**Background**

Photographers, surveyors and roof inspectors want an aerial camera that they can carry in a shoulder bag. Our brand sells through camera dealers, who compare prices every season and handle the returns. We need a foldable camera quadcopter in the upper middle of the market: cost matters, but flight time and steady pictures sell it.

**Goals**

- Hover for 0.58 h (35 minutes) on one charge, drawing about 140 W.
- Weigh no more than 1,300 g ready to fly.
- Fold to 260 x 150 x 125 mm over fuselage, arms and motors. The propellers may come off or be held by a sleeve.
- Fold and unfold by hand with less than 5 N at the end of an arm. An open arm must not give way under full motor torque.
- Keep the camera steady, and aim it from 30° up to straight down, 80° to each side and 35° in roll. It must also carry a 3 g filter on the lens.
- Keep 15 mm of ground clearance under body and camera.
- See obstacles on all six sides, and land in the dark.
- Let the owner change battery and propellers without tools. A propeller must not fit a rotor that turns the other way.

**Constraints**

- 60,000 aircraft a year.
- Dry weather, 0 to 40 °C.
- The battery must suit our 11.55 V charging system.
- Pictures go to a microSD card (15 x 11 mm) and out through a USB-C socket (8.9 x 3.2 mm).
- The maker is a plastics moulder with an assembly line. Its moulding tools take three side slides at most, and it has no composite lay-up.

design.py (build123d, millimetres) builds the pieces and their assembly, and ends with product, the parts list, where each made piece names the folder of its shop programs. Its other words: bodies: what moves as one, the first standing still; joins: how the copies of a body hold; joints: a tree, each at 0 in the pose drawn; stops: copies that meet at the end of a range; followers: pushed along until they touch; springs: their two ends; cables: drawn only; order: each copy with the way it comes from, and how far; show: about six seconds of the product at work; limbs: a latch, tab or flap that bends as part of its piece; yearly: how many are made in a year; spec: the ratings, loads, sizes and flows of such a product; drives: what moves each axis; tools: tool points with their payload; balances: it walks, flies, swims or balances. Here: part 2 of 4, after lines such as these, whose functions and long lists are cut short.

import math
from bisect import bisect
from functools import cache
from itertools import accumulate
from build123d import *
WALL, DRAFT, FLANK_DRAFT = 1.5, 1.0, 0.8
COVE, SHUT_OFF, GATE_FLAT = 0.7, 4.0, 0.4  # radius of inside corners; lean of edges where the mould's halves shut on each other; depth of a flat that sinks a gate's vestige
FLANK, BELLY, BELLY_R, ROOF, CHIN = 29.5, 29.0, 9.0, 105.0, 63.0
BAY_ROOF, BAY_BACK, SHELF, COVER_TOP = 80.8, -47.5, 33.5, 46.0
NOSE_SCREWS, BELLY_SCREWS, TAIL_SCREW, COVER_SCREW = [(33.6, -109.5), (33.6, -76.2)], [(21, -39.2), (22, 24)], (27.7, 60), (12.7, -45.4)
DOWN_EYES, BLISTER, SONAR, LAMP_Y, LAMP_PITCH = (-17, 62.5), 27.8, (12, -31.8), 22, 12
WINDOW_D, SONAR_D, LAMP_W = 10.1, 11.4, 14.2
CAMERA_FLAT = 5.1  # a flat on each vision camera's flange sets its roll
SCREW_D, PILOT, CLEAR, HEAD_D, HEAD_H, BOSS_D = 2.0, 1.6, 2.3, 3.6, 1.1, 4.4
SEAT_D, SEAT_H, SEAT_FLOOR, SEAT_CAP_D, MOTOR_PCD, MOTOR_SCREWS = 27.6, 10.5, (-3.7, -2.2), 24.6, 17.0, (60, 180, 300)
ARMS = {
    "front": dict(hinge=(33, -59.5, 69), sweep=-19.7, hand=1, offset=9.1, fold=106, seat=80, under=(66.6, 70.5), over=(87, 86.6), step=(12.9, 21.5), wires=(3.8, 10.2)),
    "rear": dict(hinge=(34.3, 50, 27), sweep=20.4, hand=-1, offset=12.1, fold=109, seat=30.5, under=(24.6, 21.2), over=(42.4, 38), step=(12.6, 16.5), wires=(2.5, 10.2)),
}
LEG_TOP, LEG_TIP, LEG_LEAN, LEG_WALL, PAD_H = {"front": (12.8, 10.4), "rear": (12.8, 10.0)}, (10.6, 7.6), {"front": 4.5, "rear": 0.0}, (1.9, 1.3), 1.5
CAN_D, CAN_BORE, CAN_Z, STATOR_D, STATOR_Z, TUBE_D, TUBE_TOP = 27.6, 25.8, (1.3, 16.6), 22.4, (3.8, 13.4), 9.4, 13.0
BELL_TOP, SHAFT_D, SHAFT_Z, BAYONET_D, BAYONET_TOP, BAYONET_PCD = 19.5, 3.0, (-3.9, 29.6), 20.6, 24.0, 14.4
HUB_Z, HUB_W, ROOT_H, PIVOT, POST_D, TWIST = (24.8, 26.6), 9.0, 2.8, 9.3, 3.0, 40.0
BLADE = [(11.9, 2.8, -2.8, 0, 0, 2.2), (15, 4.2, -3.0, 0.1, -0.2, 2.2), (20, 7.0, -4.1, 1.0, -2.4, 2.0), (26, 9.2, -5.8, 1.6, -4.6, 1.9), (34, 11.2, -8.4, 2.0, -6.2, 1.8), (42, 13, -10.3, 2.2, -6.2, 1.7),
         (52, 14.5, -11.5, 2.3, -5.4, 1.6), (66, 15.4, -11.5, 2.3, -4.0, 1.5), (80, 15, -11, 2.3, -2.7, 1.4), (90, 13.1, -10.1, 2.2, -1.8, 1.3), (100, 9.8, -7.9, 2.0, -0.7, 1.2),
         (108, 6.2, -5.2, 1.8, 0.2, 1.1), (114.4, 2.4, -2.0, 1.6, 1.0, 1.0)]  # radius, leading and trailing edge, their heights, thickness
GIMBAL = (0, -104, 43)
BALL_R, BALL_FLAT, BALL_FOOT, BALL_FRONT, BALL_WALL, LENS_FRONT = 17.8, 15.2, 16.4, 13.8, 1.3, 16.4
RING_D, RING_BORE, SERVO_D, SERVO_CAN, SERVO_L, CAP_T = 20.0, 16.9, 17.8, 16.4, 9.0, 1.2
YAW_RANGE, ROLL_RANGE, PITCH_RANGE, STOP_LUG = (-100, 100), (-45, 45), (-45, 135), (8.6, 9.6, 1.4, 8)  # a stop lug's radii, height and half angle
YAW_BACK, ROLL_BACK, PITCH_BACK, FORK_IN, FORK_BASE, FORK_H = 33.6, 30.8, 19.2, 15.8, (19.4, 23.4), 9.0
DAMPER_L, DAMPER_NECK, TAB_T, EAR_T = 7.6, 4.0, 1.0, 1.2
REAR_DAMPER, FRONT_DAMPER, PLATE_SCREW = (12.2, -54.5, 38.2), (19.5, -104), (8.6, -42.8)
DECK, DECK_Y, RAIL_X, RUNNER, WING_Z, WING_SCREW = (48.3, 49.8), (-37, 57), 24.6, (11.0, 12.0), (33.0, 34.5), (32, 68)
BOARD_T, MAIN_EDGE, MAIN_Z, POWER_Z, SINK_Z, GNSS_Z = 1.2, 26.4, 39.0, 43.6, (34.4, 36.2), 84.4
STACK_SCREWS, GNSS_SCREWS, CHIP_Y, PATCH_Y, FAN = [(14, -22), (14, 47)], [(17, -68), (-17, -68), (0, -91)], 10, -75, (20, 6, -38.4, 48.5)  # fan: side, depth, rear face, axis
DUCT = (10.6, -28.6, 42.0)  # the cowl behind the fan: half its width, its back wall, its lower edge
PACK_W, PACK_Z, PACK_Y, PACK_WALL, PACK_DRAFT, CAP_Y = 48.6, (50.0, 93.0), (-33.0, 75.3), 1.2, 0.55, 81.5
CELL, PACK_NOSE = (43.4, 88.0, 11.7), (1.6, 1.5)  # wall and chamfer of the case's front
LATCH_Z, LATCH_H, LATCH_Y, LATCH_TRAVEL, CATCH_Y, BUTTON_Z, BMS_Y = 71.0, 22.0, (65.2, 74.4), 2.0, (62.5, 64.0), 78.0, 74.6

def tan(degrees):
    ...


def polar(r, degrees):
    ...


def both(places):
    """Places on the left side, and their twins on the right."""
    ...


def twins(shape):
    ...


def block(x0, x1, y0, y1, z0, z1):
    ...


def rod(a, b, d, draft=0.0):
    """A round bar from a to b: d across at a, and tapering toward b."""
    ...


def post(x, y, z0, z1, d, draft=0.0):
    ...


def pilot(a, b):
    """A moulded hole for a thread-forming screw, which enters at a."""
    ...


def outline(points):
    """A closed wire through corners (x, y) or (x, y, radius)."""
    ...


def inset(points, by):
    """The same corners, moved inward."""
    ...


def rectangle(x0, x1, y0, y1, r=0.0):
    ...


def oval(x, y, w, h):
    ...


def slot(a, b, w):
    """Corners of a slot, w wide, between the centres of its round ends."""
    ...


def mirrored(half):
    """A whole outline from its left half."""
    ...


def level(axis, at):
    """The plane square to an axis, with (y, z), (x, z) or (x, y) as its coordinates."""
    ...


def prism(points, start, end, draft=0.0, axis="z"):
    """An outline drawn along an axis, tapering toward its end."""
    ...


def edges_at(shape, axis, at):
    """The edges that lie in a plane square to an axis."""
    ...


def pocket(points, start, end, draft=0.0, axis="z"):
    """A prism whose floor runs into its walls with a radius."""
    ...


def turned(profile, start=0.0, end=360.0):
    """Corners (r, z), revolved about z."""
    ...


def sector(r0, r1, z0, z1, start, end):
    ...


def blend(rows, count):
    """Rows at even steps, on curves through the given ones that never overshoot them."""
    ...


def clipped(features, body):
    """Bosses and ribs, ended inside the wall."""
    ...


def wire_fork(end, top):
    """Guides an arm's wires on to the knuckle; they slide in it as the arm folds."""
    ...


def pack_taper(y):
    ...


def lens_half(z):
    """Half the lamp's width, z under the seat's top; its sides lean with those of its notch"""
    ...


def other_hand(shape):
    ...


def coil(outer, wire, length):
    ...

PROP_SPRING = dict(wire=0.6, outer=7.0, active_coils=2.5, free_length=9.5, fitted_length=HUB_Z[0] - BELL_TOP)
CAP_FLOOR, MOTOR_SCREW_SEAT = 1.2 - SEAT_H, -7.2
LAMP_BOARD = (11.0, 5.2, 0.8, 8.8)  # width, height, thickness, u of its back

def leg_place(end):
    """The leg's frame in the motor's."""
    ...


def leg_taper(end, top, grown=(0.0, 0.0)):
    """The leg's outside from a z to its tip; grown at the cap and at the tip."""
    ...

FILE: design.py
def leg_shape(end):
    """One moulding with the cap that closes the seat and carries the three motor screws; along -z, its line of draw. The front leg's inner screw takes a ball-ended key."""
    seat = leg_place(end).inverse()
    with BuildPart() as leg:
        with BuildSketch(Plane(seat * Pos(0, 0, -SEAT_H))):
            Circle(SEAT_CAP_D / 2)
            add(Face(outline(rectangle(-SEAT_D, SEAT_D, SEAT_CAP_D / 2 - GATE_FLAT, SEAT_D))), mode=Mode.SUBTRACT)  # the gate's flat
            add(Face(Wire.make_circle(SEAT_D / 2 + 0.4)) & Face(outline(rectangle(0, 20, -lens_half(CAP_FLOOR), lens_half(CAP_FLOOR)))))
        extrude(amount=SEAT_H + CAP_FLOOR)
        add(leg_taper(end, 0.6))
        if end == "front":
            fillet([edge for edge in leg.edges() if abs((edge @ 0.5).Z) < 1 and (edge @ 0.5).length < 8 and (leg_place(end) * Pos(edge @ 0.5)).position.Z < 0.1 - SEAT_H], 1.5)
        add(prism(oval(0, 0, *(size - 0.2 for size in LEG_TOP[end])), 0.6, 4, DRAFT))  # a collar ties the leg to the bosses
        slant = tan(LEG_LEAN[end])
        for angle in MOTOR_SCREWS:  # the holes are drawn along the leg, and are wider by its lean
            x, y, z = (seat * Pos(*polar(MOTOR_PCD / 2, angle), MOTOR_SCREW_SEAT)).position
            for d, low, high in ((6.4, CAP_FLOOR - 0.1, MOTOR_SCREW_SEAT + 1.2), (4.8, MOTOR_SCREW_SEAT, SEAT_FLOOR[0])):
                add(post(x + 2 * slant, y, z - 4, z + 5, d + 7 * slant, DRAFT) & (seat * block(-20, 20, -20, 20, low, high)))
            head = post(x + 3.6 * slant, y, z + 1, z - 70, 4.1 + 7.2 * slant, -0.55) & (seat * block(-20, 20, -20, 20, -90, MOTOR_SCREW_SEAT))
            add([head, post(x - 1.7 * slant, y, z - 1, z + 5, CLEAR + 3 * slant)], mode=Mode.SUBTRACT)
        add(seat * prism(rectangle(LAMP_BOARD[3] - 1.1, LAMP_BOARD[3], -1.2, 1.2), CAP_FLOOR - 0.1, CAP_FLOOR + 2.8))  # the lamp board's post
        add(leg_taper(end, 5, [-wall for wall in LEG_WALL]), mode=Mode.SUBTRACT)
    return leg.part


def make_front_leg():
    return leg_shape("front")


def make_rear_foot():
    return leg_shape("rear")


def make_foot_pad():
    with BuildPart() as pad:
        with BuildSketch():
            SlotOverall(*LEG_TIP)
        extrude(amount=-PAD_H)
        chamfer(pad.edges().group_by(Axis.Z)[0], 0.3)
        with BuildSketch():
            SlotOverall(*(size - 2 * LEG_WALL[1] - 0.06 for size in LEG_TIP))
        extrude(amount=2.5, taper=1)
    return pad.part


def make_antenna():
    """2.4 GHz strip antenna, along z."""
    with BuildPart() as antenna:
        Box(2.2, 0.8, 34, align=(Align.CENTER, Align.MAX, Align.MAX))
    return antenna.part


# Rotor drives and propellers

def bearing_rings(bore, outside, width, flange, flange_t):
    """A flanged, shielded ball bearing with its flange's face on z = 0: inner ring, and outer ring with the row of balls."""
    r0, r1, race, middle = bore / 2, outside / 2, bore / 2 + 0.55, width / 2
    groove, balls = ([(race + gap, middle - 0.45 + gap), (race - 0.3 + gap, middle - 0.45 + gap), (race - 0.3 + gap, middle + 0.45 - gap), (race + gap, middle + 0.45 - gap)] for gap in (0, 0.03))
    with BuildPart() as inner:
        add(turned([(r0, 0), (race, 0), *groove, (race, width), (r0, width)]))
    with BuildPart() as outer:
        add(turned([(race + 0.03, 0.2), (r1 - 0.4, 0.2), (r1 - 0.4, 0), (flange / 2, 0), (flange / 2, flange_t), (r1, flange_t), (r1, width), (r1 - 0.4, width), (r1 - 0.4, width - 0.2), (race + 0.03, width - 0.2), *reversed(balls)]))
    return inner.part, outer.part


F683, MF74 = (3, 7, 3, 8.1, 0.8), (4, 7, 2.5, 8.2, 0.6)
LOW_BEARING, BASE_TOP, LEAD_HOLE = SEAT_FLOOR[1], 1.0, polar(8.2, 120)  # the lower bearing is flush with the base, so that the clip slides on from the side


def make_motor_inner_ring():
    return bearing_rings(*F683)[0]


def make_motor_outer_ring():
    return bearing_rings(*F683)[1]


def make_motor_base():
    with BuildPart() as base:
        add(turned([(4.2, SEAT_FLOOR[1]), (11.8, SEAT_FLOOR[1]), (11.7, BASE_TOP), (5.6, BASE_TOP), (5.5, STATOR_Z[0]), (TUBE_D / 2 - 0.02, STATOR_Z[0]), (TUBE_D / 2 - 0.02, TUBE_TOP - 0.3), (TUBE_D / 2 - 0.32, TUBE_TOP),
                    (F683[1] / 2, TUBE_TOP), (F683[1] / 2, LOW_BEARING + F683[4]), (4.15, LOW_BEARING + F683[4])]))
        with PolarLocations(MOTOR_PCD / 2, 3, MOTOR_SCREWS[0]):
            Hole(1.0)
        hole = post(*LEAD_HOLE, SEAT_FLOOR[1], BASE_TOP + 0.1, 4.6, 3)  # for the wires and for air
        with PolarLocations(0, 3):
            add(hole, mode=Mode.SUBTRACT)
    return base.part


def make_motor_grommet():
    return coil(4.2, 0.4, 3.8)


def wound_stator(bore, outside, z0, z1, teeth, overhang, yoke):
    r0, r1 = bore / 2, outside / 2
    with BuildPart() as stator:
        add(turned(rectangle(r0, r0 + yoke, z0, z1)))
        width = 2 * (r0 + yoke + 0.2) * tan(180 / teeth) - 0.3
        tooth = block(r0 + 0.5, r1 - 0.4, -width / 4, width / 4, z0, z1).fuse(sector(r1 - 0.6, r1, z0, z1, 3 - 180 / teeth, 180 / teeth - 3),
                                                                             prism(rectangle(-width / 2, width / 2, z0 - overhang, z1 + overhang, width / 3), r0 + yoke + 0.2, r1 - 0.8, axis="x"))
        with PolarLocations(0, teeth):
            add(tooth)
    return stator.part


def magnet_can(outside, bore, gap, z0, z1, magnets_z, poles):
    with BuildPart() as can:
        add(turned(rectangle(bore / 2, outside / 2, z0, z1)))
        magnet = sector(gap / 2, bore / 2 + 0.1, *magnets_z, -150 / poles, 150 / poles)
        with PolarLocations(0, poles):
            add(magnet)
    return can.part


def make_motor_stator():
    return wound_stator(TUBE_D, STATOR_D, *STATOR_Z, 12, 1.5, 1.1)


def make_motor_can():
    with BuildPart() as can:
        add(magnet_can(CAN_D, CAN_BORE, STATOR_D + 0.5, *CAN_Z, STATOR_Z, 14))
        add(turned(rectangle(CAN_D / 2 - 0.2, CAN_D, CAN_Z[1] - 2.2, CAN_Z[1] - 1.8)), mode=Mode.SUBTRACT)  # the seam below its rim
    return can.part


BELL = [(0, TUBE_TOP + F683[4]), (2.05, TUBE_TOP + F683[4]), (2.05, 15.6), (CAN_BORE / 2 - 0.32, 15.6), (CAN_BORE / 2 - 0.02, 15.9), (CAN_BORE / 2 - 0.02, CAN_Z[1]), (CAN_D / 2, CAN_Z[1]), (CAN_D / 2, 17.1), (10.8, BELL_TOP), (0, BELL_TOP)]
THIRDS, BELL_SLOTS, BAYONET_SCREWS = (0, 120, 240), (11.2, 1.5, 76), 51  # angles of screws, vents and hooks; radius, width and arc of a vent; turn of the screws from the blades
BELL_THREADS = [polar(BAYONET_PCD / 2, turn) for turn in THIRDS]


def make_motor_bell():
    radius, width, arc = BELL_SLOTS
    with BuildPart() as bell:
        add(turned(BELL))
        Hole(SHAFT_D / 2 - 0.01)
        with BuildSketch(Plane.XY.offset(BELL_TOP)):
            with PolarLocations(0, len(THIRDS)):
                SlotArc(Edge.make_circle(radius, start_angle=60 - arc / 2, end_angle=60 + arc / 2), width)
            with Locations(*BELL_THREADS):
                Circle(0.8)
        extrude(amount=-5, mode=Mode.SUBTRACT)
    return bell.part


CLIP_GROOVE = (2.3, LOW_BEARING - 0.65, LOW_BEARING)  # DIN 6799 2.3


def make_motor_shaft():
    r, (z0, z1), (groove, g0, g1) = SHAFT_D / 2, SHAFT_Z, CLIP_GROOVE
    with BuildPart() as shaft:
        add(turned([(0, z0), (r - 0.2, z0), (r, z0 + 0.2), (r, g0), (groove / 2, g0), (groove / 2, g1), (r, g1), (r, z1 - 0.4), (r - 0.4, z1), (0, z1)]))
    return shaft.part


def make_shaft_clip():
    with BuildPart() as clip:
        with BuildSketch():
            Circle(3)
            Circle(CLIP_GROOVE[0] / 2, mode=Mode.SUBTRACT)
            Polygon((0, -0.97), (1, -0.97), (3.2, -1.6), (3.2, 1.6), (1, 0.97), (0, 0.97), align=None, mode=Mode.SUBTRACT)
        extrude(amount=0.6)
    return clip.part


HOOK, LUG_H, BAYONET_ROOF = (5.3, 6.7), 1.4, 22.6  # radii of a hook, height of its lug
LUGS = {"CCW": (14, 7.9), "CW": (9, 8.6)}  # half angle and reach: one hand's lugs are too wide for the other's seat, the other's too long


def bayonet_shape(spin):
    """The hub's hooks go in at the wide end and lag behind into the narrow one, where the spring lifts them past a ridge."""
    (r0, r1), (half, reach), rim = HOOK, LUGS[spin], BAYONET_D / 2
    with BuildPart() as seat:
        add(turned([(3.8, BELL_TOP), (4.9, BELL_TOP), (5.0, BAYONET_ROOF), (rim - 1.4, BAYONET_ROOF), (rim - 1.3, BELL_TOP), (rim, BELL_TOP), (rim - 0.1, BAYONET_TOP, 0.5), (3.9, BAYONET_TOP)]))
        for turn in THIRDS:
            x, y = polar(BAYONET_PCD / 2, turn + BAYONET_SCREWS)
            add([post(x, y, BAYONET_ROOF + 0.2, BELL_TOP, 5.2), sector(r1 + 0.3, rim - 1, BAYONET_ROOF - 0.4, BAYONET_ROOF + 0.2, turn + 91 + half, turn + 88 + TWIST - half)])
            add([post(x, y, BAYONET_TOP - 1.8, BAYONET_TOP, 3.2), post(x, y, BELL_TOP, BAYONET_TOP, 1.8)], mode=Mode.SUBTRACT)
            add([sector(r0 - 0.15, r1 + 0.15, BAYONET_ROOF - 1, BAYONET_TOP, turn + 90 - half, turn + 92 + TWIST + half),
                 sector(r0 - 0.15, reach + 0.2, BAYONET_ROOF - 1, BAYONET_TOP, turn + 88 + TWIST - half, turn + 92 + TWIST + half)], mode=Mode.SUBTRACT)
    return seat.part


def make_ccw_bayonet():
    return bayonet_shape("CCW")


def make_cw_bayonet():
    return other_hand(bayonet_shape("CW"))


# Each blade pulls 205 N at 9000 rpm, on a steel post that hub and plate hold in double shear: 25 MPa on the plastic, and 35 at the edge of the blade's eye.
HUB_TOP, HUB_PLATE_T, POST_HEAD = HUB_Z[1] + ROOT_H + 0.12, 1.9, (5.0, 0.5)
POST_Z = (HUB_Z[0] + 0.4, HUB_TOP + HUB_PLATE_T - POST_HEAD[1])


def hub_shape(spin):
    (r0, r1), (half, reach) = HOOK, LUGS[spin]
    with BuildPart() as hub:
        with BuildSketch(Plane.XY.offset(HUB_Z[0])):
            Circle(r1)
            SlotCenterToCenter(2 * PIVOT, HUB_W)
        extrude(amount=HUB_Z[1] - HUB_Z[0])
        add(post(0, 0, HUB_Z[1], HUB_TOP, 6.2))
        hook = turned([(r0 + 0.05, BAYONET_ROOF - LUG_H), (reach - 0.3, BAYONET_ROOF - LUG_H), (reach, BAYONET_ROOF - 1), (reach, BAYONET_ROOF), (r1, BAYONET_ROOF), (r1, HUB_Z[0]), (r0, HUB_Z[0])], 90 - half, 90 + half)
        with PolarLocations(0, len(THIRDS)):
            add(hook)
        add(post(0, 0, HUB_Z[0], HUB_Z[0] - 1, PROP_SPRING["outer"] - 2 * PROP_SPRING["wire"] + 0.1))  # the spring's last coil is stretched over this
        Hole(SHAFT_D / 2 + 0.05)
        with Locations(Plane((0, 0, HUB_Z[0]), z_dir=(0, 0, -1), x_dir=(1, 0, 0))), PolarLocations(PIVOT, 2):
            CounterBoreHole(POST_D / 2 - 0.015, POST_HEAD[0] / 2 + 0.1, POST_Z[0] - HUB_Z[0])
    return hub.part


def make_ccw_hub():
    return hub_shape("CCW")


def make_cw_hub():
    return other_hand(hub_shape("CW"))


def make_hub_plate():
    with BuildPart() as plate:
        with BuildSketch(Plane.XY.offset(HUB_TOP)):
            SlotCenterToCenter(2 * PIVOT, HUB_W)
        extrude(amount=HUB_PLATE_T)
        fillet(plate.edges().group_by(Axis.Z)[-1], 0.6)
        with Locations((0, 0, HUB_TOP + HUB_PLATE_T)):
            Hole(SHAFT_D / 2 + 0.05)
            with PolarLocations(PIVOT, 2):
                CounterBoreHole(POST_D / 2 + 0.01, POST_HEAD[0] / 2 + 0.1, POST_HEAD[1])
    return plate.part


def make_pivot_post():
    (head, height), length = POST_HEAD, POST_Z[1] - POST_Z[0]
    return revolved([(0, -height), (head / 2, -height), (head / 2, 0), (POST_D / 2, 0), (POST_D / 2, length - 0.2), (POST_D / 2 - 0.2, length), (SCREW_D / 2, length), (SCREW_D / 2, 0.6), (0, 0.6)])


def blade_stations():
    return [(r - PIVOT, *rest) for r, *rest in blend(BLADE, 26)]


def camber(lead, trail, z_lead, z_trail, x, share):
    """A point of the blade's mean line; share runs from 0 at the leading edge to 1 at the trailing edge."""
    bow = 0.16 * (lead - trail) * min(max(x - 6, 0) / 14, 1) * share * (1 - share)
    return Vector(x, lead + (trail - lead) * share, z_lead + (z_trail - z_lead) * share + bow)


@cache
def make_ccw_blade():
    """From its pivot along +x, with the leading edge toward +y."""
    sections, shares = [], [(0, 0), (0.07, 0.55), (0.2, 0.92), (0.36, 1), (0.6, 0.82), (0.82, 0.5), (1, 0)]
    for x, *edges, thick in blade_stations():
        rim = 0.41 * math.hypot(1, 1.3 * (edges[2] - edges[3]) / (edges[0] - edges[1]))  # edges thick enough to fill
        upper, lower = ([camber(*edges, x, share) + Vector(0, 0, side * (rim + fullness * (thick / 2 - rim))) for share, fullness in shares] for side in (1, -1))
        marks = [share for share, _ in shares]
        sections.append(Wire([Edge.make_spline(upper, parameters=marks), Edge.make_line(upper[-1], lower[-1]), Edge.make_spline(lower, parameters=marks).reversed(), Edge.make_line(lower[0], upper[0])]))
    with BuildPart() as blade:
        add(Solid.make_loft(sections))
        Cylinder(HUB_W / 2, ROOT_H)
        Hole(POST_D / 2 + 0.04)
    return blade.part


def make_cw_blade():
    return other_hand(make_ccw_blade())


# Gimbal, drawn round the ball's centre. Its three motors are alike, along z from the back of the base.

SERVO_TUBE, SERVO_STATOR, SERVO_BEARING = (8.4, 6.2), (13.6, 2.9, 5.5), 0.6  # tube: across, top; stator: across, from, to; back of the rear bearing
SERVO_RIM, SERVO_FLAT, HOLLOW_D, SHAFT_BORE, SLEEVE = 1.2, 8.5, MF74[0], 2.7, (2.6, 2.4)  # the base's rim lies on a shoulder, and its flat clocks it
SERVO_BASE = [(4.25, 0), (SERVO_D / 2, 0), (SERVO_D / 2, SERVO_RIM), (4.8, SERVO_RIM), (4.8, 2.3), (SERVO_TUBE[0] / 2 - 0.02, 2.3), (SERVO_TUBE[0] / 2 - 0.02, SERVO_TUBE[1]), (MF74[1] / 2, SERVO_TUBE[1]),
              (MF74[1] / 2, SERVO_BEARING + MF74[4]), (4.25, SERVO_BEARING + MF74[4])]
SERVO_BELL = [(0, SERVO_TUBE[1] + MF74[4]), (2.5, SERVO_TUBE[1] + MF74[4]), (2.5, 7.2), (SERVO_CAN / 2 - 0.52, 7.2), (SERVO_CAN / 2 - 0.52, 7.8), (SERVO_CAN / 2, 7.8), (SERVO_CAN / 2, SERVO_L - 0.3), (SERVO_CAN / 2 - 0.3, SERVO_L), (0, SERVO_L)]
SERVO_SHAFT = [(0, 0), (2.5, 0), (2.5, SERVO_BEARING), (HOLLOW_D / 2, SERVO_BEARING), (HOLLOW_D / 2, SERVO_L - 0.2), (HOLLOW_D / 2 - 0.2, SERVO_L), (0, SERVO_L)]
SEAT_PLAY, HARNESS_W = 0.05, 4.8  # of a pilot in its seat; width of the ways for the wires
RING_BACK = 1.0  # room for the wires between a motor and its cap
BELL_SCREWS, BELL_SEAT = [polar(5.5, angle) for angle in (45, 225)], {"yaw": 1.9, "roll": 2.4}  # what the screws pass through in the next link
BALL_SCREWS, BALL_SEAT, BALL_THREAD = both([(6, 11.4)]), 1.4, (3.6, 5.2)  # x, z; y of their heads; depths of thread and drill
SENSOR, SENSOR_PLAY = (15, 18, 3), 0.24  # the camera's board, and its room between the ribs
IDLER = [(0, -RING_BACK - CAP_T), (RING_D / 2 - 0.7, -RING_BACK - CAP_T), (RING_D / 2, -RING_BACK - 0.6), (RING_D / 2, -RING_BACK), (SERVO_D / 2, -RING_BACK), (SERVO_D / 2, 0.8), (2.5, 0.8),
         (2.5, PITCH_BACK - BALL_FLAT - MF74[4]), (HOLLOW_D / 2, PITCH_BACK - BALL_FLAT - MF74[4]), (HOLLOW_D / 2, 5.8), (HOLLOW_D / 2 - 0.3, 6.1), (0, 6.1)]
LENS_RING = [(6.55, -2), (7.5, -2), (7.5, 0), (11.2, 0), (9.9, LENS_FRONT - BALL_FRONT), (8.8, LENS_FRONT - BALL_FRONT), (8.8, 1.2), (6.55, 1.2)]


def revolved(profile, bore=0.0):
    with BuildPart() as part:
        with BuildSketch(Plane.XZ):
            Polygon(*profile, align=None)
        revolve(axis=Axis.Z)
        if bore:
            Hole(bore / 2)
    return part.part


SERVO_HOLES = (13.0, 1.5, 4)  # for the leads: pitch circle, diameter, count


def make_servo_base():
    with BuildPart() as base:
        add(revolved(SERVO_BASE))
        with PolarLocations(SERVO_HOLES[0] / 2, SERVO_HOLES[2]):
            Hole(SERVO_HOLES[1] / 2)
        add(block(-SERVO_D, -SERVO_FLAT, -5, 5, 0, SERVO_RIM), mode=Mode.SUBTRACT)
    return base.part


def make_servo_bell():
    with BuildPart() as bell:
        add(revolved(SERVO_BELL, HOLLOW_D - 0.02))
        with Locations(*BELL_SCREWS):
            Hole(0.8)
    return bell.part


def make_servo_shaft():
    return revolved(SERVO_SHAFT, SHAFT_BORE)


def make_shaft_sleeve():
    return coil(SLEEVE[0], (SLEEVE[0] - SLEEVE[1]) / 2, SERVO_L + 1.2)


def make_idler_cap():
    return revolved(IDLER)


def make_lens_ring():
    return revolved(LENS_RING)


def make_lens_glass():
    return revolved([(0, 0), (8.75, 0), (8.75, 0.8), (0, 0.8)])


def make_servo_stator():
    return wound_stator(SERVO_TUBE[0], SERVO_STATOR[0], *SERVO_STATOR[1:], 9, 0.6, 0.7)


def make_servo_can():
    return magnet_can(SERVO_CAN, SERVO_CAN - 1, SERVO_STATOR[0] + 0.4, 2.2, 7.8, SERVO_STATOR[1:], 12)


def make_hall_ring():
    """Under the can's six pairs of poles, sensors 105 degrees apart read sine and cosine; at power-up each axis finds its period against a stop."""
    with BuildPart() as ring:
        add(turned(rectangle(4.85, 8, SERVO_RIM, 1.5)))
        with Locations((0, 0, 1.7)), PolarLocations(7.1, 2, 0, 2 * 105):
            Box(1.4, 2, 0.4)
    return ring.part


def make_servo_inner_ring():
    return bearing_rings(*MF74)[0]


def make_servo_outer_ring():
    return bearing_rings(*MF74)[1]


def make_servo_cap():
    with BuildPart() as cap:
        add(turned([(0, -RING_BACK - CAP_T), (RING_D / 2 - 0.7, -RING_BACK - CAP_T), (RING_D / 2, -RING_BACK - 0.6), (RING_D / 2, -RING_BACK), (0, -RING_BACK)]))
        pad = sector(SERVO_D / 2 - 1.4, SERVO_D / 2, -RING_BACK, 0, 25, 65)
        with PolarLocations(0, 4):
            add(pad)
    return cap.part


def servo_frame(axis):
    back, way = {"yaw": ((0, 0, YAW_BACK), (0, 0, -1)), "roll": ((0, ROLL_BACK, 0), (0, -1, 0)), "pitch": ((PITCH_BACK, 0, 0), (-1, 0, 0)), "idler": ((-PITCH_BACK, 0, 0), (1, 0, 0))}[axis]
    return Plane(back, x_dir=(0, 1, 0) if way[0] else (1, 0, 0), z_dir=way).location


def ring_bore(axis, length, opening=0.05):
    """A motor goes in from the back until its rim lies on the shoulder; beyond that the bore opens toward the rotor, or narrows."""
    seat = post(0, 0, -RING_BACK - 0.5, SERVO_RIM, SERVO_D + SEAT_PLAY)
    if axis != "idler":
        seat -= block(-SERVO_D, -SERVO_FLAT - SEAT_PLAY / 2, -5, 5, 0, SERVO_RIM)
    return servo_frame(axis) * seat.fuse(turned([(0, 1), (RING_BORE / 2, 1), (RING_BORE / 2 + opening * (length - 1), length), (0, length)]))


def stop_lug(axis, foot, way, middle=270):
    """Stands on a face at z = foot of a motor's frame."""
    r0, r1, height, half = STOP_LUG
    return servo_frame(axis) * sector(r0, r1, *sorted((foot - 0.3 * way, foot + height * way)), middle - half, middle + half)


def stop_notch(axis, foot, way, limits, middle=270):
    """The lug's track, whose ends are the stops."""
    r0, _, height, half = STOP_LUG
    return servo_frame(axis) * sector(r0 - 0.3, 12, *sorted((foot, foot + (height + 0.2) * way)), middle - limits[1] - half, middle - limits[0] + half)


def bell_seat(axis):
    """A pilot for the bell in the next link, with holes for its screws and for the wires."""
    holes = [post(x, y, SERVO_L - 1, SERVO_L + BELL_SEAT[axis], 1.8) for x, y in BELL_SCREWS] if axis in BELL_SEAT else []
    return servo_frame(axis) * post(0, 0, SERVO_L, 2, SERVO_CAN + SEAT_PLAY).fuse(post(0, 0, SERVO_L - 1, SERVO_L + 4, 3.4), *holes)


def both_ways(points, half, draft=1.6, middle=0.0):
    """An outline drawn up and down from its parting."""
    return prism(points, middle, middle + half, draft).fuse(prism(points, middle, middle - half, draft))


WING, SPINE = (29.0, 29.0 + EAR_T), [(9, 30.2), (25, 30.2), (40.6, 12), (43.6, -1)]  # the carrier's top plate; y, z along its back


def bar_front(z):
    """y of the cross bar's front, z above its dampers; it leans with the die's shut-off."""
    return 42.45 - z * tan(SHUT_OFF)

def make_gimbal_carrier():
    x, y, z = REAR_DAMPER[0] + DAMPER_L, REAR_DAMPER[1] - GIMBAL[1], REAR_DAMPER[2] - GIMBAL[2]
    under = [(42.2, -1), (39.3, 11.3), (24.4, WING[0]), (9, WING[0])]
    with BuildPart() as carrier:
        add([post(0, 0, WING[0], YAW_BACK + RING_BACK, RING_D + 0.3, 1.6), post(0, 0, WING[0], YAW_BACK - 6.9, RING_D + 0.3, 1.6)])
        with BuildSketch(Plane.XY.offset(WING[0])):
            SlotCenterToCenter(2 * FRONT_DAMPER[0], 8.4)
        extrude(amount=EAR_T)
        add(prism(SPINE + under, -7.5, 7.5, axis="x") & prism(rectangle(-7.4, 7.4, 0, 50), -2, 31, 1.5))
        ribs = [(42.4, -1), (40.6, -1), (37.8, 10.4), (23, WING[0] - 1), (20, WING[0] + 0.2), (24.6, WING[0] + 0.2), (39.5, 11.5)]
        add(twins(prism(ribs, 3, 7, axis="x") & prism(rectangle(4.3, 6.4, 10, 50), 31, -2, 0.8)))
        add(prism([(bar_front(-4), z - 4), (44.3, z - 4), (44.1, z + 4.2), (bar_front(4.2), z + 4.2)], -30, 30, axis="x") & prism(rectangle(-x - EAR_T, x + EAR_T, 40, 46), z - 4, z + 4.2, 1.6))  # cross bar
        ear = prism([(43, z - 4), (y + 4.1, z - 4), (y + 3.9, z + 4, 3.8), (43, z + 4)], x - 1, x + 2, axis="x") & prism(rectangle(x - 0.11, x + EAR_T + 0.1, 40, 60), z - 4, z + 5, 1.5)
        add(twins(ear))
        add([ring_bore("yaw", 7), stop_notch("yaw", YAW_BACK - YAW_DISC[1], -1, YAW_RANGE), block(-HARNESS_W / 2, HARNESS_W / 2, 7, 12, YAW_BACK + 0.2, YAW_BACK + 2)], mode=Mode.SUBTRACT)
        add(twins(rod((x - 1, y, z), (x + 3, y, z), DAMPER_NECK)), mode=Mode.SUBTRACT)
        with Locations((FRONT_DAMPER[0], 0, WING[1]), (-FRONT_DAMPER[0], 0, WING[1])):
            Hole(DAMPER_NECK / 2, 3)
    return carrier.part


YAW_DISC = (23.2, 26.4)


def roll_notch():
    return stop_notch("roll", ROLL_BACK - FORK_BASE[1], -1, ROLL_RANGE)


def make_yaw_arm():
    front, back = FORK_BASE[1] + 0.3, ROLL_BACK + RING_BACK
    neck = [(8, YAW_DISC[1] - 0.1), (16.4, YAW_DISC[1] - 0.1, 3), (front + 5.6, 15.2, 5), (front + 6, 8.4), (front, 8.4), (front, 15.8), (15.4, YAW_DISC[0] + 0.1, 2), (8, YAW_DISC[0] + 0.1)]
    with BuildPart() as arm:
        add(post(0, 0, *YAW_DISC, RING_D, 1.6))
        add(prism(neck, -6, 6, axis="x") & prism(rectangle(-5.2, 5.2, 0, 40), 8, 27, 1.5))
        add(rod((0, front, 0), (0, back, 0), RING_D))
        add([stop_lug("yaw", YAW_BACK - YAW_DISC[1], -1), *(servo_frame("yaw") * post(x, y, SERVO_L + 1, SERVO_L + BELL_SEAT["yaw"], 3.6) for x, y in BELL_SCREWS)])
        add([ring_bore("roll", 7.2), roll_notch(), bell_seat("yaw") & block(-20, 20, -20, 20, 20, YAW_DISC[1] + 0.1), block(-HARNESS_W / 2, HARNESS_W / 2, back - 0.8, back + 1, 7, 11)], mode=Mode.SUBTRACT)
    return arm.part


def fork_seats():
    """Both open outward; the motor's has a way for the wires."""
    depth = PITCH_BACK - FORK_IN + 0.5
    return [ring_bore("pitch", depth, -0.01).fuse(block(FORK_IN - 0.5, PITCH_BACK + RING_BACK + 0.5, 8, 9.8, -HARNESS_W / 2, HARNESS_W / 2)), ring_bore("idler", depth, -0.01)]


def make_roll_fork():
    x0, x1, (y0, y1) = FORK_IN, PITCH_BACK + RING_BACK, FORK_BASE
    band = mirrored([(10.4, y1 - 0.05, 2), (x1 - 0.05, 13.4, 6), (x1 - 0.05, 7), (x0 - 1, 7)])
    gap = mirrored([(8.2, y0, 3), (x0, 10.8, 5), (x0, -14)])
    with BuildPart() as fork:
        add(both_ways(band, FORK_H / 2))
        add([rod((0, y0 - 1, 0), (0, y1, 0), RING_D - 0.6), *twins(rod((x0 - 1, 0, 0), (x1, 0, 0), RING_D))])
        add(both_ways(gap, 12, -1.5), mode=Mode.SUBTRACT)
        add([*fork_seats(), bell_seat("roll")], mode=Mode.SUBTRACT)
        add([stop_lug("roll", ROLL_BACK - y1, -1), stop_lug("idler", PITCH_BACK - x0, 1, 0)])
    return fork.part


def pitch_notch():
    return stop_notch("idler", PITCH_BACK - FORK_IN, 1, PITCH_RANGE, 0)


def ball_seats():
    """For the pitch motor's bell and for the idler's bearing."""
    return [bell_seat("pitch"), rod((-20, 0, 0), (-12, 0, 0), MF74[1] + SEAT_PLAY)]


def camera_half(side):
    """The ball's front (-1) or back (1), open at y = 0. A lip on the front centres the back, and two screws join them."""
    flats = rectangle(-BALL_FLAT, BALL_FLAT, -BALL_FOOT, 20)
    room = rectangle(-12.4, PITCH_BACK - SERVO_L - 1.2, BALL_WALL - BALL_FOOT, 20)
    inside, (w, h, t) = BALL_R - BALL_WALL, SENSOR
    hollow = Solid.make_sphere(inside).rotate(Axis.X, 90) & prism(room, -side * 0.5, BALL_WALL - BALL_FRONT if side < 0 else BALL_R, 2.6, "y")
    (u, v), r = BALL_SCREWS[0], 1.8 if side < 0 else 2.6
    bosses = twins(prism(rectangle(u - r, 20, v - r, 20, r), 0, 18 * side, -2, "y"))
    with BuildPart() as half:
        add(Solid.make_sphere(BALL_R).rotate(Axis.X, 90) & prism(flats, 0, -BALL_FRONT if side < 0 else BALL_R + 1, 1.5, "y"))
        if side < 0:
            ribs = [prism(rectangle(x - 0.5, x + 0.5, *span), 0, -14, -2, "y") for x, *span in both([(u, 7.9, v), (2.5, -18, -7.9)])]
            add(hollow.cut(*ribs, *bosses), mode=Mode.SUBTRACT)
            add([block(-w / 2, w / 2, -t, 0, -(h + SENSOR_PLAY) / 2, (h + SENSOR_PLAY) / 2), rod((0, -20, 0), (0, -10, 0), 15.06)], mode=Mode.SUBTRACT)  # the ribs seat and level the camera's board
            add([rod((x, 0, z), (x, -depth, z), d) for x, z in BALL_SCREWS for d, depth in zip((1.6, 1.25), BALL_THREAD)], mode=Mode.SUBTRACT)
            lip = rod((0, 0, 0), (0, 1, 0), 2 * inside - 0.12).fuse(rod((0, 0, 0), (0, -6.5, 0), 2 * inside)) - rod((0, 1, 0), (0, -6.5, 0), 2 * inside - 1.8, 2)
            add(clipped([lip & prism(span, 1, -6.5, -2, "y") for span in (rectangle(-2, 2, 10, 20), rectangle(-10.6, -8, -20, -5), rectangle(7.2, 8.8, -20, -5))], Solid.make_sphere(BALL_R - 0.4)))
        else:
            add(hollow.cut(*bosses), mode=Mode.SUBTRACT)
            add([rod((x, BALL_SEAT, z), (x, 18, z), 3, -2).fuse(rod((x, 0, z), (x, 2, z), 1.8)) for x, z in BALL_SCREWS], mode=Mode.SUBTRACT)
        add([*ball_seats(), pitch_notch(), Pos(0, 0, -15.7) * Solid.make_torus(8.6, 0.3)], mode=Mode.SUBTRACT)  # with the ring round the ball's flat foot
    return half.part


def make_camera_front():
    return camera_half(-1)


def make_camera_back():
    return camera_half(1)


def make_camera_module():
    """Lens, sensor board and inertial sensor, looking along +z from the ball's centre."""
    with BuildPart() as module:
        add(turned([(0, 0), (6.5, 0), (6.5, BALL_FRONT + 0.8), (4.4, BALL_FRONT + 0.8), (3, BALL_FRONT - 0.4), (0, BALL_FRONT + 0.3)]))
        Box(*SENSOR, align=(Align.CENTER, Align.CENTER, Align.MIN))
    return module.part


def make_damper():
    """Ribbed rubber between a tab under z = 0 and an ear over DAMPER_L. The lower head is closed: a pin in the bore pushes it through its hole."""
    neck, top = DAMPER_NECK / 2, DAMPER_L + EAR_T
    ribs = [(3.1, 0), (3.5, 1.5, 0.8), (2.5, 2.9, 0.5), (3.5, DAMPER_L / 2, 0.5), (2.5, DAMPER_L - 2.9, 0.5), (3.5, DAMPER_L - 1.5, 0.8), (3.1, DAMPER_L)]
    with BuildPart() as damper:
        add(turned([(0, -TAB_T - 1.6), (1.7, -TAB_T - 1.6), (3.1, -TAB_T - 0.5), (3.1, -TAB_T), (neck, -TAB_T), (neck, 0), *ribs, (neck, DAMPER_L), (neck, top), (3.1, top), (3.1, top + 0.5), (2.2, top + 1.1),
                    (1.2, top + 1.1), (1.2, -TAB_T), (0, -TAB_T)]))
    return damper.part


TAB = dict(front=-59.0, back=-50.0, edge=17.0, top=42.4, eye=2.7, radius=1.0)


def tab_plan():
    x, y = COVER_SCREW
    root, eye = REAR_DAMPER[0] + TAB["radius"], TAB["eye"]
    return [(root, TAB["front"]), (TAB["edge"], TAB["front"], 1), (TAB["edge"], y + eye, 2.6), (x - eye, y + eye, 2.6), (x - eye, y - eye, 1), (root + 0.6, y - eye, 0.5), (root + 0.6, TAB["back"]), (root, TAB["back"])]


def make_left_tab():
    x, y, z = REAR_DAMPER
    with BuildPart() as tab:
        add(prism(tab_plan(), SHELF - TAB_T, SHELF))
        r = TAB["radius"]
        add(prism([(x - TAB_T, SHELF - TAB_T, r + TAB_T), (x + r, SHELF - TAB_T), (x + r, SHELF), (x, SHELF, r), (x, SHELF + r), (x - TAB_T, SHELF + r)], TAB["front"], TAB["back"], axis="y"))
        add(prism([(TAB["front"], SHELF + r), (TAB["back"], SHELF + r), (TAB["back"], TAB["top"], 4), (TAB["front"], TAB["top"], 4)], x - TAB_T, x, axis="x"))
        add([post(*COVER_SCREW, 30, 35, CLEAR), rod((x - 2, y, z), (x + 1, y, z), DAMPER_NECK)], mode=Mode.SUBTRACT)
    return tab.part


def make_right_tab():
    with BuildPart() as tab:
        add(make_left_tab())
        mirror(about=Plane.YZ, mode=Mode.REPLACE)
    return tab.part


PLATE_T, PLATE_PLAN = 0.4, mirrored([(6.4, -2.5, 1), (PLATE_SCREW[0] + 1.7, -1.5, 1.2), (PLATE_SCREW[0] + 1.7, 1.5, 1.2), (6.4, 2.5, 1)])


def make_connector_plate():
    with BuildPart() as plate:
        add(prism(PLATE_PLAN, 0, PLATE_T))
        with GridLocations(2 * PLATE_SCREW[0], 1, 2, 1):
            Hole(0.9)
    return plate.part


def make_gimbal_connector():
    with BuildPart() as connector:
        Box(12, 2.6, 1.7, align=(Align.CENTER, Align.CENTER, Align.MIN))
    return connector.part


# Frame, boards and sensors

FAN_SCREW = (FAN[0] / 2 - 2, FAN[3] + FAN[0] / 2 - 2)  # x, z
RAIL_TOP, COWL_TOP, WEB_Y, WEB_LEAN = 58.0, FAN[3] + FAN[0] / 2 + 1.2, (57.6, 71.1), (DECK[1] - WING_Z[0]) * tan(SHUT_OFF)
WEB = [*((y, WING_Z[0]) for y in WEB_Y), (WEB_Y[1] + WEB_LEAN, DECK[1]), (WEB_Y[0] - WEB_LEAN, DECK[1])]


def make_middle_frame():
    (z0, z1), (y0, y1) = DECK, DECK_Y
    plan = mirrored([(18.2, y0), (18.4, -42, 1.5), (24.2, -42, 2), (RAIL_X + 1.4, -33), (RAIL_X + 1.4, y1 + 3), (22, y1 + 3), (19, y1)])
    wing = [(RAIL_X + 0.4, 57.7), (28.8, 57.7, 2.2), (WING_SCREW[0] + 2.8, 65.5, 2), (WING_SCREW[0] + 2.8, 71, 2), (RAIL_X + 0.4, 71)]
    with BuildPart() as frame:
        add(prism(plan, z0, z1))
        front, rear = (PACK_W / 2 - pack_taper(y) for y in (-24, y1 - 5))
        add(twins(prism([(front, -24), (front + 1.5, -24), (RAIL_X + 1.4, y1), (RAIL_X + 0.3, y1), (rear, y1 - 5)], z1, RAIL_TOP, DRAFT)))  # rails that follow the battery's taper, 0.1 off
        fillet([edge for edge in edges_at(frame, "z", z1) if edge.length > 60 and abs((edge @ 0.5).X) < RAIL_X], COVE)
        web = prism([(RAIL_X + 0.4, WING_Z[0]), (RAIL_X + 1.8, WING_Z[0]), (RAIL_X + 1.4, z1), (RAIL_X, z1)], 54, 74, axis="y") & prism(WEB, 20, 30, axis="x")
        add([*twins(web), *twins(prism(wing, *WING_Z))])
        (w, back, low), nose = DUCT, PACK_Y[0] - 0.1  # the cowl turns the fan's air down to the heat plate, and stops the battery
        add([prism(rectangle(-w, w, FAN[2], nose), (z0 + z1) / 2, COWL_TOP, 0.55), prism(rectangle(-w, w, FAN[2], back), (z0 + z1) / 2, low, 0.55)])
        ways = [prism(rectangle(1.2 - w, w - 1.2, FAN[2] - 1, y - 1.2), low, top, 0.55) for y, top in ((nose, COWL_TOP - 1.2), (back, z0))]
        add([way.cut(*twins(prism(rectangle(FAN_SCREW[0] - 2.2, 12, -45, -30), COWL_TOP, FAN_SCREW[1] - 2.2, 0.55))) for way in ways], mode=Mode.SUBTRACT)
        fillet([edge for z in DECK for edge in edges_at(frame, "z", z) if y0 < (edge @ 0.5).Y < back + 0.1 and abs((edge @ 0.5).X) < w + 0.1 and abs((edge @ 0.5).Y - nose + 1.2) > 0.3], COVE)  # the cowl's roots
        add(twins(wire_fork("rear", sum(DECK) / 2 - ARMS["rear"]["hinge"][2])))
        runner = [(-31, z1), *((y, PACK_Z[0] + pack_taper(y) - 0.1) for y in (-31, y1 - 5)), (y1, z1)]
        add(twins(prism(runner, *RUNNER, axis="x")))  # the battery slides up these
        bosses = [(x, y, BELLY + 2.8, z0) for x, y in both(BELLY_SCREWS)] + [(x, y, 23.9, WING_Z[0]) for x, y in both([TAIL_SCREW])] + [(x, y, POWER_Z + BOARD_T, z0) for x, y in both(STACK_SCREWS)]
        add([post(x, y, start, end, BOSS_D - 0.2, -0.6) for x, y, start, end in bosses])
        add([pilot((x, y, start), (x, y, start + 9.2)) for x, y, start, _ in bosses], mode=Mode.SUBTRACT)
        add([post(x, y, BELLY + 13.3, z1, 2, -DRAFT) for x, y in both(BELLY_SCREWS)], mode=Mode.SUBTRACT)
        with BuildSketch(Plane.XY.offset(z0)):
            with Locations((0, 12)), GridLocations(13, 21, 2, 3):
                RectangleRounded(8, 16, 2)
            with Locations(*both([(19.2, -12), (19.2, 8)])):
                RectangleRounded(5, 14, 2)
        extrude(amount=z1 - z0, mode=Mode.SUBTRACT)
        add([post(x, y, *WING_Z, CLEAR) for x, y in both([WING_SCREW])], mode=Mode.SUBTRACT)
        add(twins(rod((FAN_SCREW[0], FAN[2] - 1, FAN_SCREW[1]), (FAN_SCREW[0], PACK_Y[0], FAN_SCREW[1]), PILOT)), mode=Mode.SUBTRACT)
    return frame.part


CHIP, SINK_FOOT = (14.0, 1.4), 33.0  # the processor's side and height; underside of the heat plate's bosses


def make_heat_plate():
    z0, z1 = SINK_Z
    with BuildPart() as plate:
        add(prism(mirrored([(9.5, -15, 1.5), (9.5, -25.4, 1.5), (17.4, -25.4, 3), (17.4, 50.4, 3), (9.5, 50.4, 1.5), (9.5, 43, 1.5)]), z0, z1))  # its notches leave the belly's sockets open
        add(prism(rectangle(-7, 7, CHIP_Y - 7, CHIP_Y + 7, 1), z1, MAIN_Z - CHIP[1] - 0.5, 3))
        for x, start in ((9.9, -14.5), (13.2, -18), (16.5, -9)):
            add(twins(prism(slot((x, start + 0.75), (x, 41.5), 1.5), z0, BELLY + 2.4, 3)))
        for x, y in both(STACK_SCREWS):
            add([post(x, y, z1, MAIN_Z, 5.4, 3), post(x, y, z0, SINK_FOOT, 5.4, 3)])
        with Locations(*[(x, y, MAIN_Z) for x, y in both(STACK_SCREWS)]):
            Hole(1.2)
    return plate.part


def small_block(x, y, z):
    with BuildPart() as part:
        Box(x, y, z, align=(Align.CENTER, Align.CENTER, Align.MIN))
    return part.part


def make_processor():
    return small_block(CHIP[0], CHIP[0], CHIP[1])


def make_card_socket():
    """Takes the memory card from +x."""
    length, width, height = CARD_BOX
    with BuildPart() as socket:
        Box(length, width, height, align=(Align.CENTER, Align.CENTER, Align.MIN))
        add(block(0.7 - length / 2, length, -5.6, 5.6, 0.4, 1.5), mode=Mode.SUBTRACT)
    return socket.part


def make_usb_socket():
    """Takes the plug from -x."""
    length, width, height = USB_BOX
    with BuildPart() as socket:
        add(prism(oval(0, height / 2, width, height), -length / 2, length / 2, axis="x"))
        add(prism(oval(0, height / 2, width - 0.6, height - 0.6), -length, length / 2 - 1, axis="x"), mode=Mode.SUBTRACT)
        add(block(1 - length / 2, length / 2 - 0.5, -3.3, 3.3, height / 2 - 0.35, height / 2 + 0.35))  # the tongue with the contacts
    return socket.part


def make_thermal_pad():
    return small_block(13, 13, 0.5)


def make_patch_antenna():
    return small_block(18, 18, 4)


def make_board_spacer():
    return coil(4, 0.85, POWER_Z - MAIN_Z - BOARD_T)


MAIN_PLAN = mirrored([(MAIN_EDGE, -27, 1), (MAIN_EDGE, 19, 1), (18.8, 19, 1), (18.8, 52, 1)])
POWER_PLAN = mirrored([(DUCT[0] + 0.4, DUCT[1] + 1.6, 1), (DUCT[0] + 0.4, -35, 1), (24, -35, 1), (24, 20, 1), (18.8, 20, 1), (18.8, 28, 1), (24, 28, 1), (24, 50, 1), (21.6, 50, 1), (21.6, 66, 1)])
GNSS_PLAN = mirrored([(12, -95, 2), (21, -84, 2), (21, -63, 2)])
BMS_PLAN, BMS_SCREWS = rectangle(-17, 17, 52.5, 90.5, 1), [(12.5, 86), (-12.5, 56)]

# Where cables meet the boards: x, y and, on a socket, the turn of its mouth from -y
PHASE_PADS = {"front": [(x, -10) for x in (8.4, 13, 17.6)], "rear": [(11, y) for y in (31, 35.6, 40.2)]}
LAMP_PADS, LAMP_LEADS = {"front": [(21.5, -31), (21.5, -27)], "rear": [(21.5, 42), (21.5, 45)]}, (4, 1.1)
POWER_SOCKET, GNSS_SOCKET, AERIAL_SOCKET = (-19, 9, 270), (16, -77.6, 90), (4.4, -11.6)
MAIN_SOCKETS = {"power": (-21.4, 9, 270), "satellite": (21.4, 3.6, 90), "gimbal": (0, -23.8, 0), "sonars": (-4.6, -18, 0), "fan": (-13, -14, 0), "landing lamps": (-4.6, 47.5, 180)}
CAMERA_SOCKETS = [*both([(22, -23.8), (13.5, 39.5)]), *both([(14.3, 17)]), (4.6, -18), (4.6, 47.5), *((side * 14.3, y) for side in (1, -1) for y in (22.4, 27.8))]  # in pairs: front, rear, up, down, left, right
CARD_SOCKET, USB_SOCKET = (17.6, -10.8), (-22.6, -11.5)
CARD_BOX, USB_BOX = (14.0, 14.6, 1.9), (7.3, 8.9, 3.2)  # length, width and height of these two
BMS_PADS = {"GND": (-9, 88.2), "B+": (9, 71), "B1": (14.6, 79), "B2": (14.6, 75.6)}  # seen from the cap
STRAP, SOCKET_TAILS = (8.0, 0.4), (54.6, 57.6)  # a copper strap's width and thickness; heights of the battery socket's two rows of tails
GAUGE = (9.5, 54, 96)  # radius, first angle and arc of the battery's four lamps


def board(plan, holes):
    with BuildPart() as part:
        add(prism(plan, 0, BOARD_T))
        with Locations(*holes):
            Hole(1.1)
    return part.part


def make_main_board():
    return board(MAIN_PLAN, both(STACK_SCREWS))


def make_power_board():
    return board(POWER_PLAN, both(STACK_SCREWS))


def make_satellite_board():
    return board(GNSS_PLAN, GNSS_SCREWS)


def make_battery_board():
    return board(BMS_PLAN, BMS_SCREWS)


def make_fan_frame():
    side, depth = FAN[:2]
    with BuildPart() as frame:
        with BuildSketch():
            RectangleRounded(side, side, 1.5)
            Circle(side / 2 - 0.7, mode=Mode.SUBTRACT)
            with GridLocations(side - 4, side - 4, 2, 2):
                Circle(1.1, mode=Mode.SUBTRACT)
        extrude(amount=depth)
        with BuildSketch():
            Circle(4.5)
            Rectangle(side - 1, 1.2)
            Rectangle(1.2, side - 1)
        extrude(amount=0.8)
    return frame.part


def make_fan_impeller():
    with BuildPart() as impeller:
        add(post(0, 0, 0.85, FAN[1] - 0.3, 9))
        vane = Pos(0, 0, FAN[1] / 2 + 0.3) * Rot(40, 0, 0) * block(3.6, 8.6, -2.4, 2.4, -0.25, 0.25)
        with PolarLocations(0, 7):
            add(vane)
    return impeller.part


def make_vision_camera():
    """Looks along +z from the flange that lies inside its window."""
    with BuildPart() as camera:
        add(revolved([(0, -3.2), (4, -3.2), (4, -0.8), (5.7, -0.8), (5.7, 0), (5, 0), (5, 1.4), (3.4, 1.4), (3.1, 1), (1.9, 1), (1.7, 1.25), (0, 1.45)]))
        add(block(-6, 6, CAMERA_FLAT, 6, -1, 0), mode=Mode.SUBTRACT)
    return camera.part


def make_sonar():
    with BuildPart() as sonar:
        add(turned([(0, 0.7), (4.1, 0.7), (4.3, 0), (SONAR_D / 2 - 0.04, 0, 0.4), (SONAR_D / 2 - 0.04, 6.4), (0, 6.4)]))
        with BuildSketch(Plane.XY.offset(0.4)):  # mesh
            with GridLocations(1.2, 1, 7, 1):
                Rectangle(0.3, 9)
            with GridLocations(1, 1.2, 1, 7):
                Rectangle(9, 0.3)
            Circle(4.4, mode=Mode.INTERSECT)
        extrude(amount=0.3)
    return sonar.part


def make_lamp_housing():
    """Looks along -z from the flange that lies inside its window."""
    with BuildPart() as housing:
        add([prism(oval(0, 0, LAMP_W - 0.1, LAMP_W + LAMP_PITCH - 0.1), 0, -1.4), prism(oval(0, 0, LAMP_W + 1.3, LAMP_W + LAMP_PITCH + 1.3), 0, 3)])
        add([post(0, y, -1.4, 1.6, 10.4) for y in (LAMP_PITCH / 2, -LAMP_PITCH / 2)], mode=Mode.SUBTRACT)
        with Locations((0, 0, 3)), GridLocations(1, LAMP_PITCH, 1, 2):
            Hole(1.5)  # for the leads
    return housing.part


def make_landing_lamp():
    return revolved([(5.17, -1.3), (5.17, 1.6), (0, 1.6), (0, 0.1), (1.5, 0.6), (2, 0.6), (4.9, -1.3)])


PLUG_Y, BLADES = (57.8, 65.8), [-7.5, -4.5, -1.5, 1.5, 4.5, 7.5]


def make_battery_plug():
    z = POWER_Z + BOARD_T
    with BuildPart() as plug:
        add(block(-10, 10, *PLUG_Y, z, z + 4.8))
        blade = mirrored([(0.3, 0), (0.3, 4.8), (0.1, 5.5)])
        add([Pos(x, PLUG_Y[1]) * prism(blade, z + 1.2, z + 3.8) for x in BLADES])
    return plug.part


SOCKET_BACK = BMS_Y - BOARD_T - 4


def make_battery_socket():
    """Soldered on the battery's board, and located by the notch in its case. Each slot has a funnel."""
    z = POWER_Z + BOARD_T
    with BuildPart() as socket:
        add([block(-10, 10, PLUG_Y[1] + 0.4, PACK_Y[1] - 0.2, z + 0.2, PACK_Z[0]), block(-10, 10, SOCKET_BACK, BMS_Y - BOARD_T, PACK_Z[0], SOCKET_TAILS[1] + 1.6)])
        funnel = mirrored([(1.2, 0), (0.34, 1.6), (0.34, 6.2)])
        add([Pos(x, PLUG_Y[1]) * prism(funnel, z + 0.8, z + 4.2) for x in BLADES], mode=Mode.SUBTRACT)
    return socket.part


# Battery

PACK_SECTION = rectangle(-PACK_W / 2, PACK_W / 2, *PACK_Z, 5)
CAP_SECTION = [(-27.8, 44.6, 4.5), (27.8, 44.6, 4.5), (27.4, 97.6, 13.5), (-27.4, 97.6, 13.5)]
HOOK_Y, HOOK_X, LATCH_X, SPRING_SEAT = (58.4, CATCH_Y[0] - 0.35), (25.8, 27.6), (21.4, 22.9), 28.8
LATCH_SPRING = dict(wire=0.4, outer=4.4, active_coils=5, free_length=13.5, fitted_length=round(SPRING_SEAT - LATCH_X[0] + LATCH_TRAVEL, 2))


def socket_notch():
    return prism(rectangle(-10.08, 10.08, 49, 53), SOCKET_BACK - 0.1, PACK_Y[1], -SHUT_OFF, "y")


def latch_notch(start, end):
    return prism(rectangle(start, end, LATCH_Z - LATCH_H / 2, LATCH_Z + LATCH_H / 2), HOOK_Y[0] - 0.2, PACK_Y[1], -0.55, "y")


def make_battery_case():
    with BuildPart() as case:
        add(prism(PACK_SECTION, PACK_Y[1], PACK_Y[0], PACK_DRAFT, "y"))
        chamfer(case.edges().group_by(Axis.Y)[0], PACK_NOSE[1])
        add(pocket(inset(PACK_SECTION, PACK_WALL), PACK_Y[1], PACK_Y[0] + PACK_NOSE[0], PACK_DRAFT, "y"), mode=Mode.SUBTRACT)
        heel = prism([(23.6, 50), (HOOK_X[0], 57), (HOOK_X[0] + 0.05, HOOK_Y[0] - 0.2), (23.6, HOOK_Y[0] - 0.2)], *PACK_Z)  # takes the hook's pull nearly in line, so that it doesn't tilt out
        add(twins(heel & prism(rectangle(20, 30, LATCH_Z - 9, LATCH_Z + 9), HOOK_Y[0], 49, DRAFT, "y")))
        add([latch_notch(-30, 30), socket_notch()], mode=Mode.SUBTRACT)
    return case.part


def make_battery_cap():
    y0, y1 = PACK_Y[1], CAP_Y
    rows = [(y0, 0), (y0 + 2.2, 0.2), (y0 + 4, 0.9), (y0 + 5.4, 2), (y1, 3.6)]
    with BuildPart() as cap:
        add(Solid.make_loft([level("y", y) * outline(inset(CAP_SECTION, by)) for y, by in rows]))
        collar = prism(inset(PACK_SECTION, -0.1), y0, y1 - 3, -DRAFT, "y").fuse(prism(inset(PACK_SECTION, -2), y1 - 3, y1, axis="y"))  # meets the case's mouth
        collar = collar.fillet(COVE, collar.faces().filter_by(Plane.XZ).sort_by(Axis.Y)[1].inner_wires()[0].edges())
        add(pocket(inset(CAP_SECTION, 1.5), y0, y1 - 3, 6, "y") - collar, mode=Mode.SUBTRACT)
        add(pocket(inset(PACK_SECTION, PACK_WALL), y0, y1 - 1.4, 4, "y"), mode=Mode.SUBTRACT)
        lip = prism(inset(PACK_SECTION, PACK_WALL - 0.2), y0, y1 - 1.3, axis="y").fuse(prism(inset(PACK_SECTION, PACK_WALL + 0.03), y0, y0 - 1.5, 1.5, "y"))
        lip -= prism(inset(PACK_SECTION, PACK_WALL + 1.15), y0 - 1.5, y1, 1.5, "y")
        add([twin for z in PACK_Z for twin in twins(lip & prism(rectangle(18, 30, z - 7, z + 7), y0 - 1.5, y1, -1.5, "y"))])  # tongues that enter the case's corners
        add(twins(prism(rectangle(LATCH_X[0] - LATCH_TRAVEL - 1.2, LATCH_X[0] - LATCH_TRAVEL, LATCH_Z - 6, LATCH_Z + 6), 64, y1 - 1, -0.5, "y")))  # spring seats and stops
        for x, z in BMS_SCREWS:
            add(rod((-x, BMS_Y, z), (-x, y1 - 1, z), BOSS_D - 0.2, -DRAFT))
            add(rod((-x, BMS_Y, z), (-x, y1 - 1.2, z), PILOT), mode=Mode.SUBTRACT)
        with BuildSketch(level("y", y1)):
            with Locations((0, BUTTON_Z)):
                Circle(5.4)
                with PolarLocations(GAUGE[0], 4, *GAUGE[1:]):  # the gauge's lamps shine through these
                    Circle(0.7)
        extrude(amount=2, mode=Mode.SUBTRACT)
        add(rod((0, y1 - 0.55, BUTTON_Z), (0, y1, BUTTON_Z), 11.8), mode=Mode.SUBTRACT)
        add([prism(oval(0, z, 22, 1.2), y1 - 0.4, y1 + 1, axis="y") for z in (56, 59, 62)], mode=Mode.SUBTRACT)  # grip
    return cap.part


def make_power_button():
    """Along +z, from the cap's inner face. Its groove is buttoned into the cap, and its middle gives."""
    return revolved([(0, -3.25), (1.5, -3.25), (1.6, 0.6), (4.3, 0.6), (4.4, -0.8), (7.2, -0.8), (7.2, 0), (5.35, 0), (5.35, 0.85), (5.85, 0.85), (5.75, 1.5), (0, 1.7)])


def make_battery_latch():
    """The left latch, about LATCH_Z; the right one is the same, turned over."""
    half, (x0, x1) = LATCH_H / 2 - 0.1, LATCH_X
    with BuildPart() as latch:
        add(block(x0, x1, HOOK_Y[0] - 1, PACK_Y[1] - 0.2, -half - 1.2, half + 1.2))
        add(prism(rectangle(LATCH_Y[0], PACK_Y[1] - 0.2, -half, half, 1.6), x1, SPRING_SEAT + 1.4, 0.6, "x"))
        add(prism([(x1, HOOK_Y[0]), (HOOK_X[0], HOOK_Y[0] + 0.05), (HOOK_X[1], HOOK_Y[1] - 0.9), (HOOK_X[1], HOOK_Y[1] - 0.05), (x1, HOOK_Y[1])], -half, half) & prism(rectangle(50, 70, -half + 0.02, half - 0.02), x1, 29, 0.6, "x"))
        add(prism(rectangle(LATCH_Y[0] + 1.5, PACK_Y[1] - 1.7, -half + 1.5, half - 1.5, 1), x0, SPRING_SEAT, DRAFT, "x"), mode=Mode.SUBTRACT)
        add(rod((SPRING_SEAT, sum(LATCH_Y) / 2, 0), (SPRING_SEAT - 2.5, sum(LATCH_Y) / 2, 0), 3.3, 3))
        add([prism(oval(y, 0, 1, LATCH_H - 5), SPRING_SEAT + 1.1, 32, axis="x") for y in (67.9, 70.1, 72.3)], mode=Mode.SUBTRACT)  # grip
    return latch.part


def make_latch_spring():
    return coil(LATCH_SPRING["outer"], LATCH_SPRING["wire"], LATCH_SPRING["fitted_length"])


def make_cell():
    with BuildPart() as cell:
        add(prism(rectangle(-CELL[0] / 2, CELL[0] / 2, 0, CELL[2], 2), 0, CELL[1], axis="y"))
        fillet(edges_at(cell, "y", 0), 1)  # the pouch's fold
        add([block(x - 4, x + 4, CELL[1], CELL[1] + 4, CELL[2] / 2 - 0.15, CELL[2] / 2 + 0.15) for x in (9, -9)])  # tabs
    return cell.part


FOAM = (36.0, 30.0, 3.0)


def make_cell_pad():
    """Above and below the stack, which has 3.4 mm (10 %) to swell in at the case's narrow end; drawn free"""
    return small_block(*FOAM)


# Screws

def screw(d, length, head, height, socket):
    with BuildPart() as part:
        add(turned([(0, -length), (d * 0.35, -length), (d / 2, 0.4 - length), (d / 2, 0), (head / 2, 0), (head / 2, height, 0.3), (0, height)]))
        with BuildSketch(Plane.XY.offset(height)):
            if socket == "star":
                Polygon(*[polar(head * (0.17 if k % 2 else 0.25), 30 * k) for k in range(12)], align=None)
            else:
                RegularPolygon(d * 0.43, 6)
        extrude(amount=-height * 0.65, mode=Mode.SUBTRACT)
    return part.part


def make_short_screw():
    return screw(SCREW_D, 6, HEAD_D, HEAD_H, "star")


def make_pivot_screw():
    return screw(SCREW_D, 4, POST_HEAD[0], 0.7, "star")


def make_middle_screw():
    return screw(SCREW_D, 10, HEAD_D, HEAD_H, "star")


def make_long_screw():
    return screw(SCREW_D, 16, HEAD_D, HEAD_H, "star")


def make_plate_screw():
    return screw(1.6, 5, 2.8, 0.7, "star")


def make_gimbal_screw():
    return screw(1.6, 4, 2.8, 0.6, "star")


def make_motor_screw():
    return screw(2, 8, 3.8, 2, "hexagon")


def make_bayonet_screw():
    return screw(1.6, 6, 3, 1.6, "hexagon")
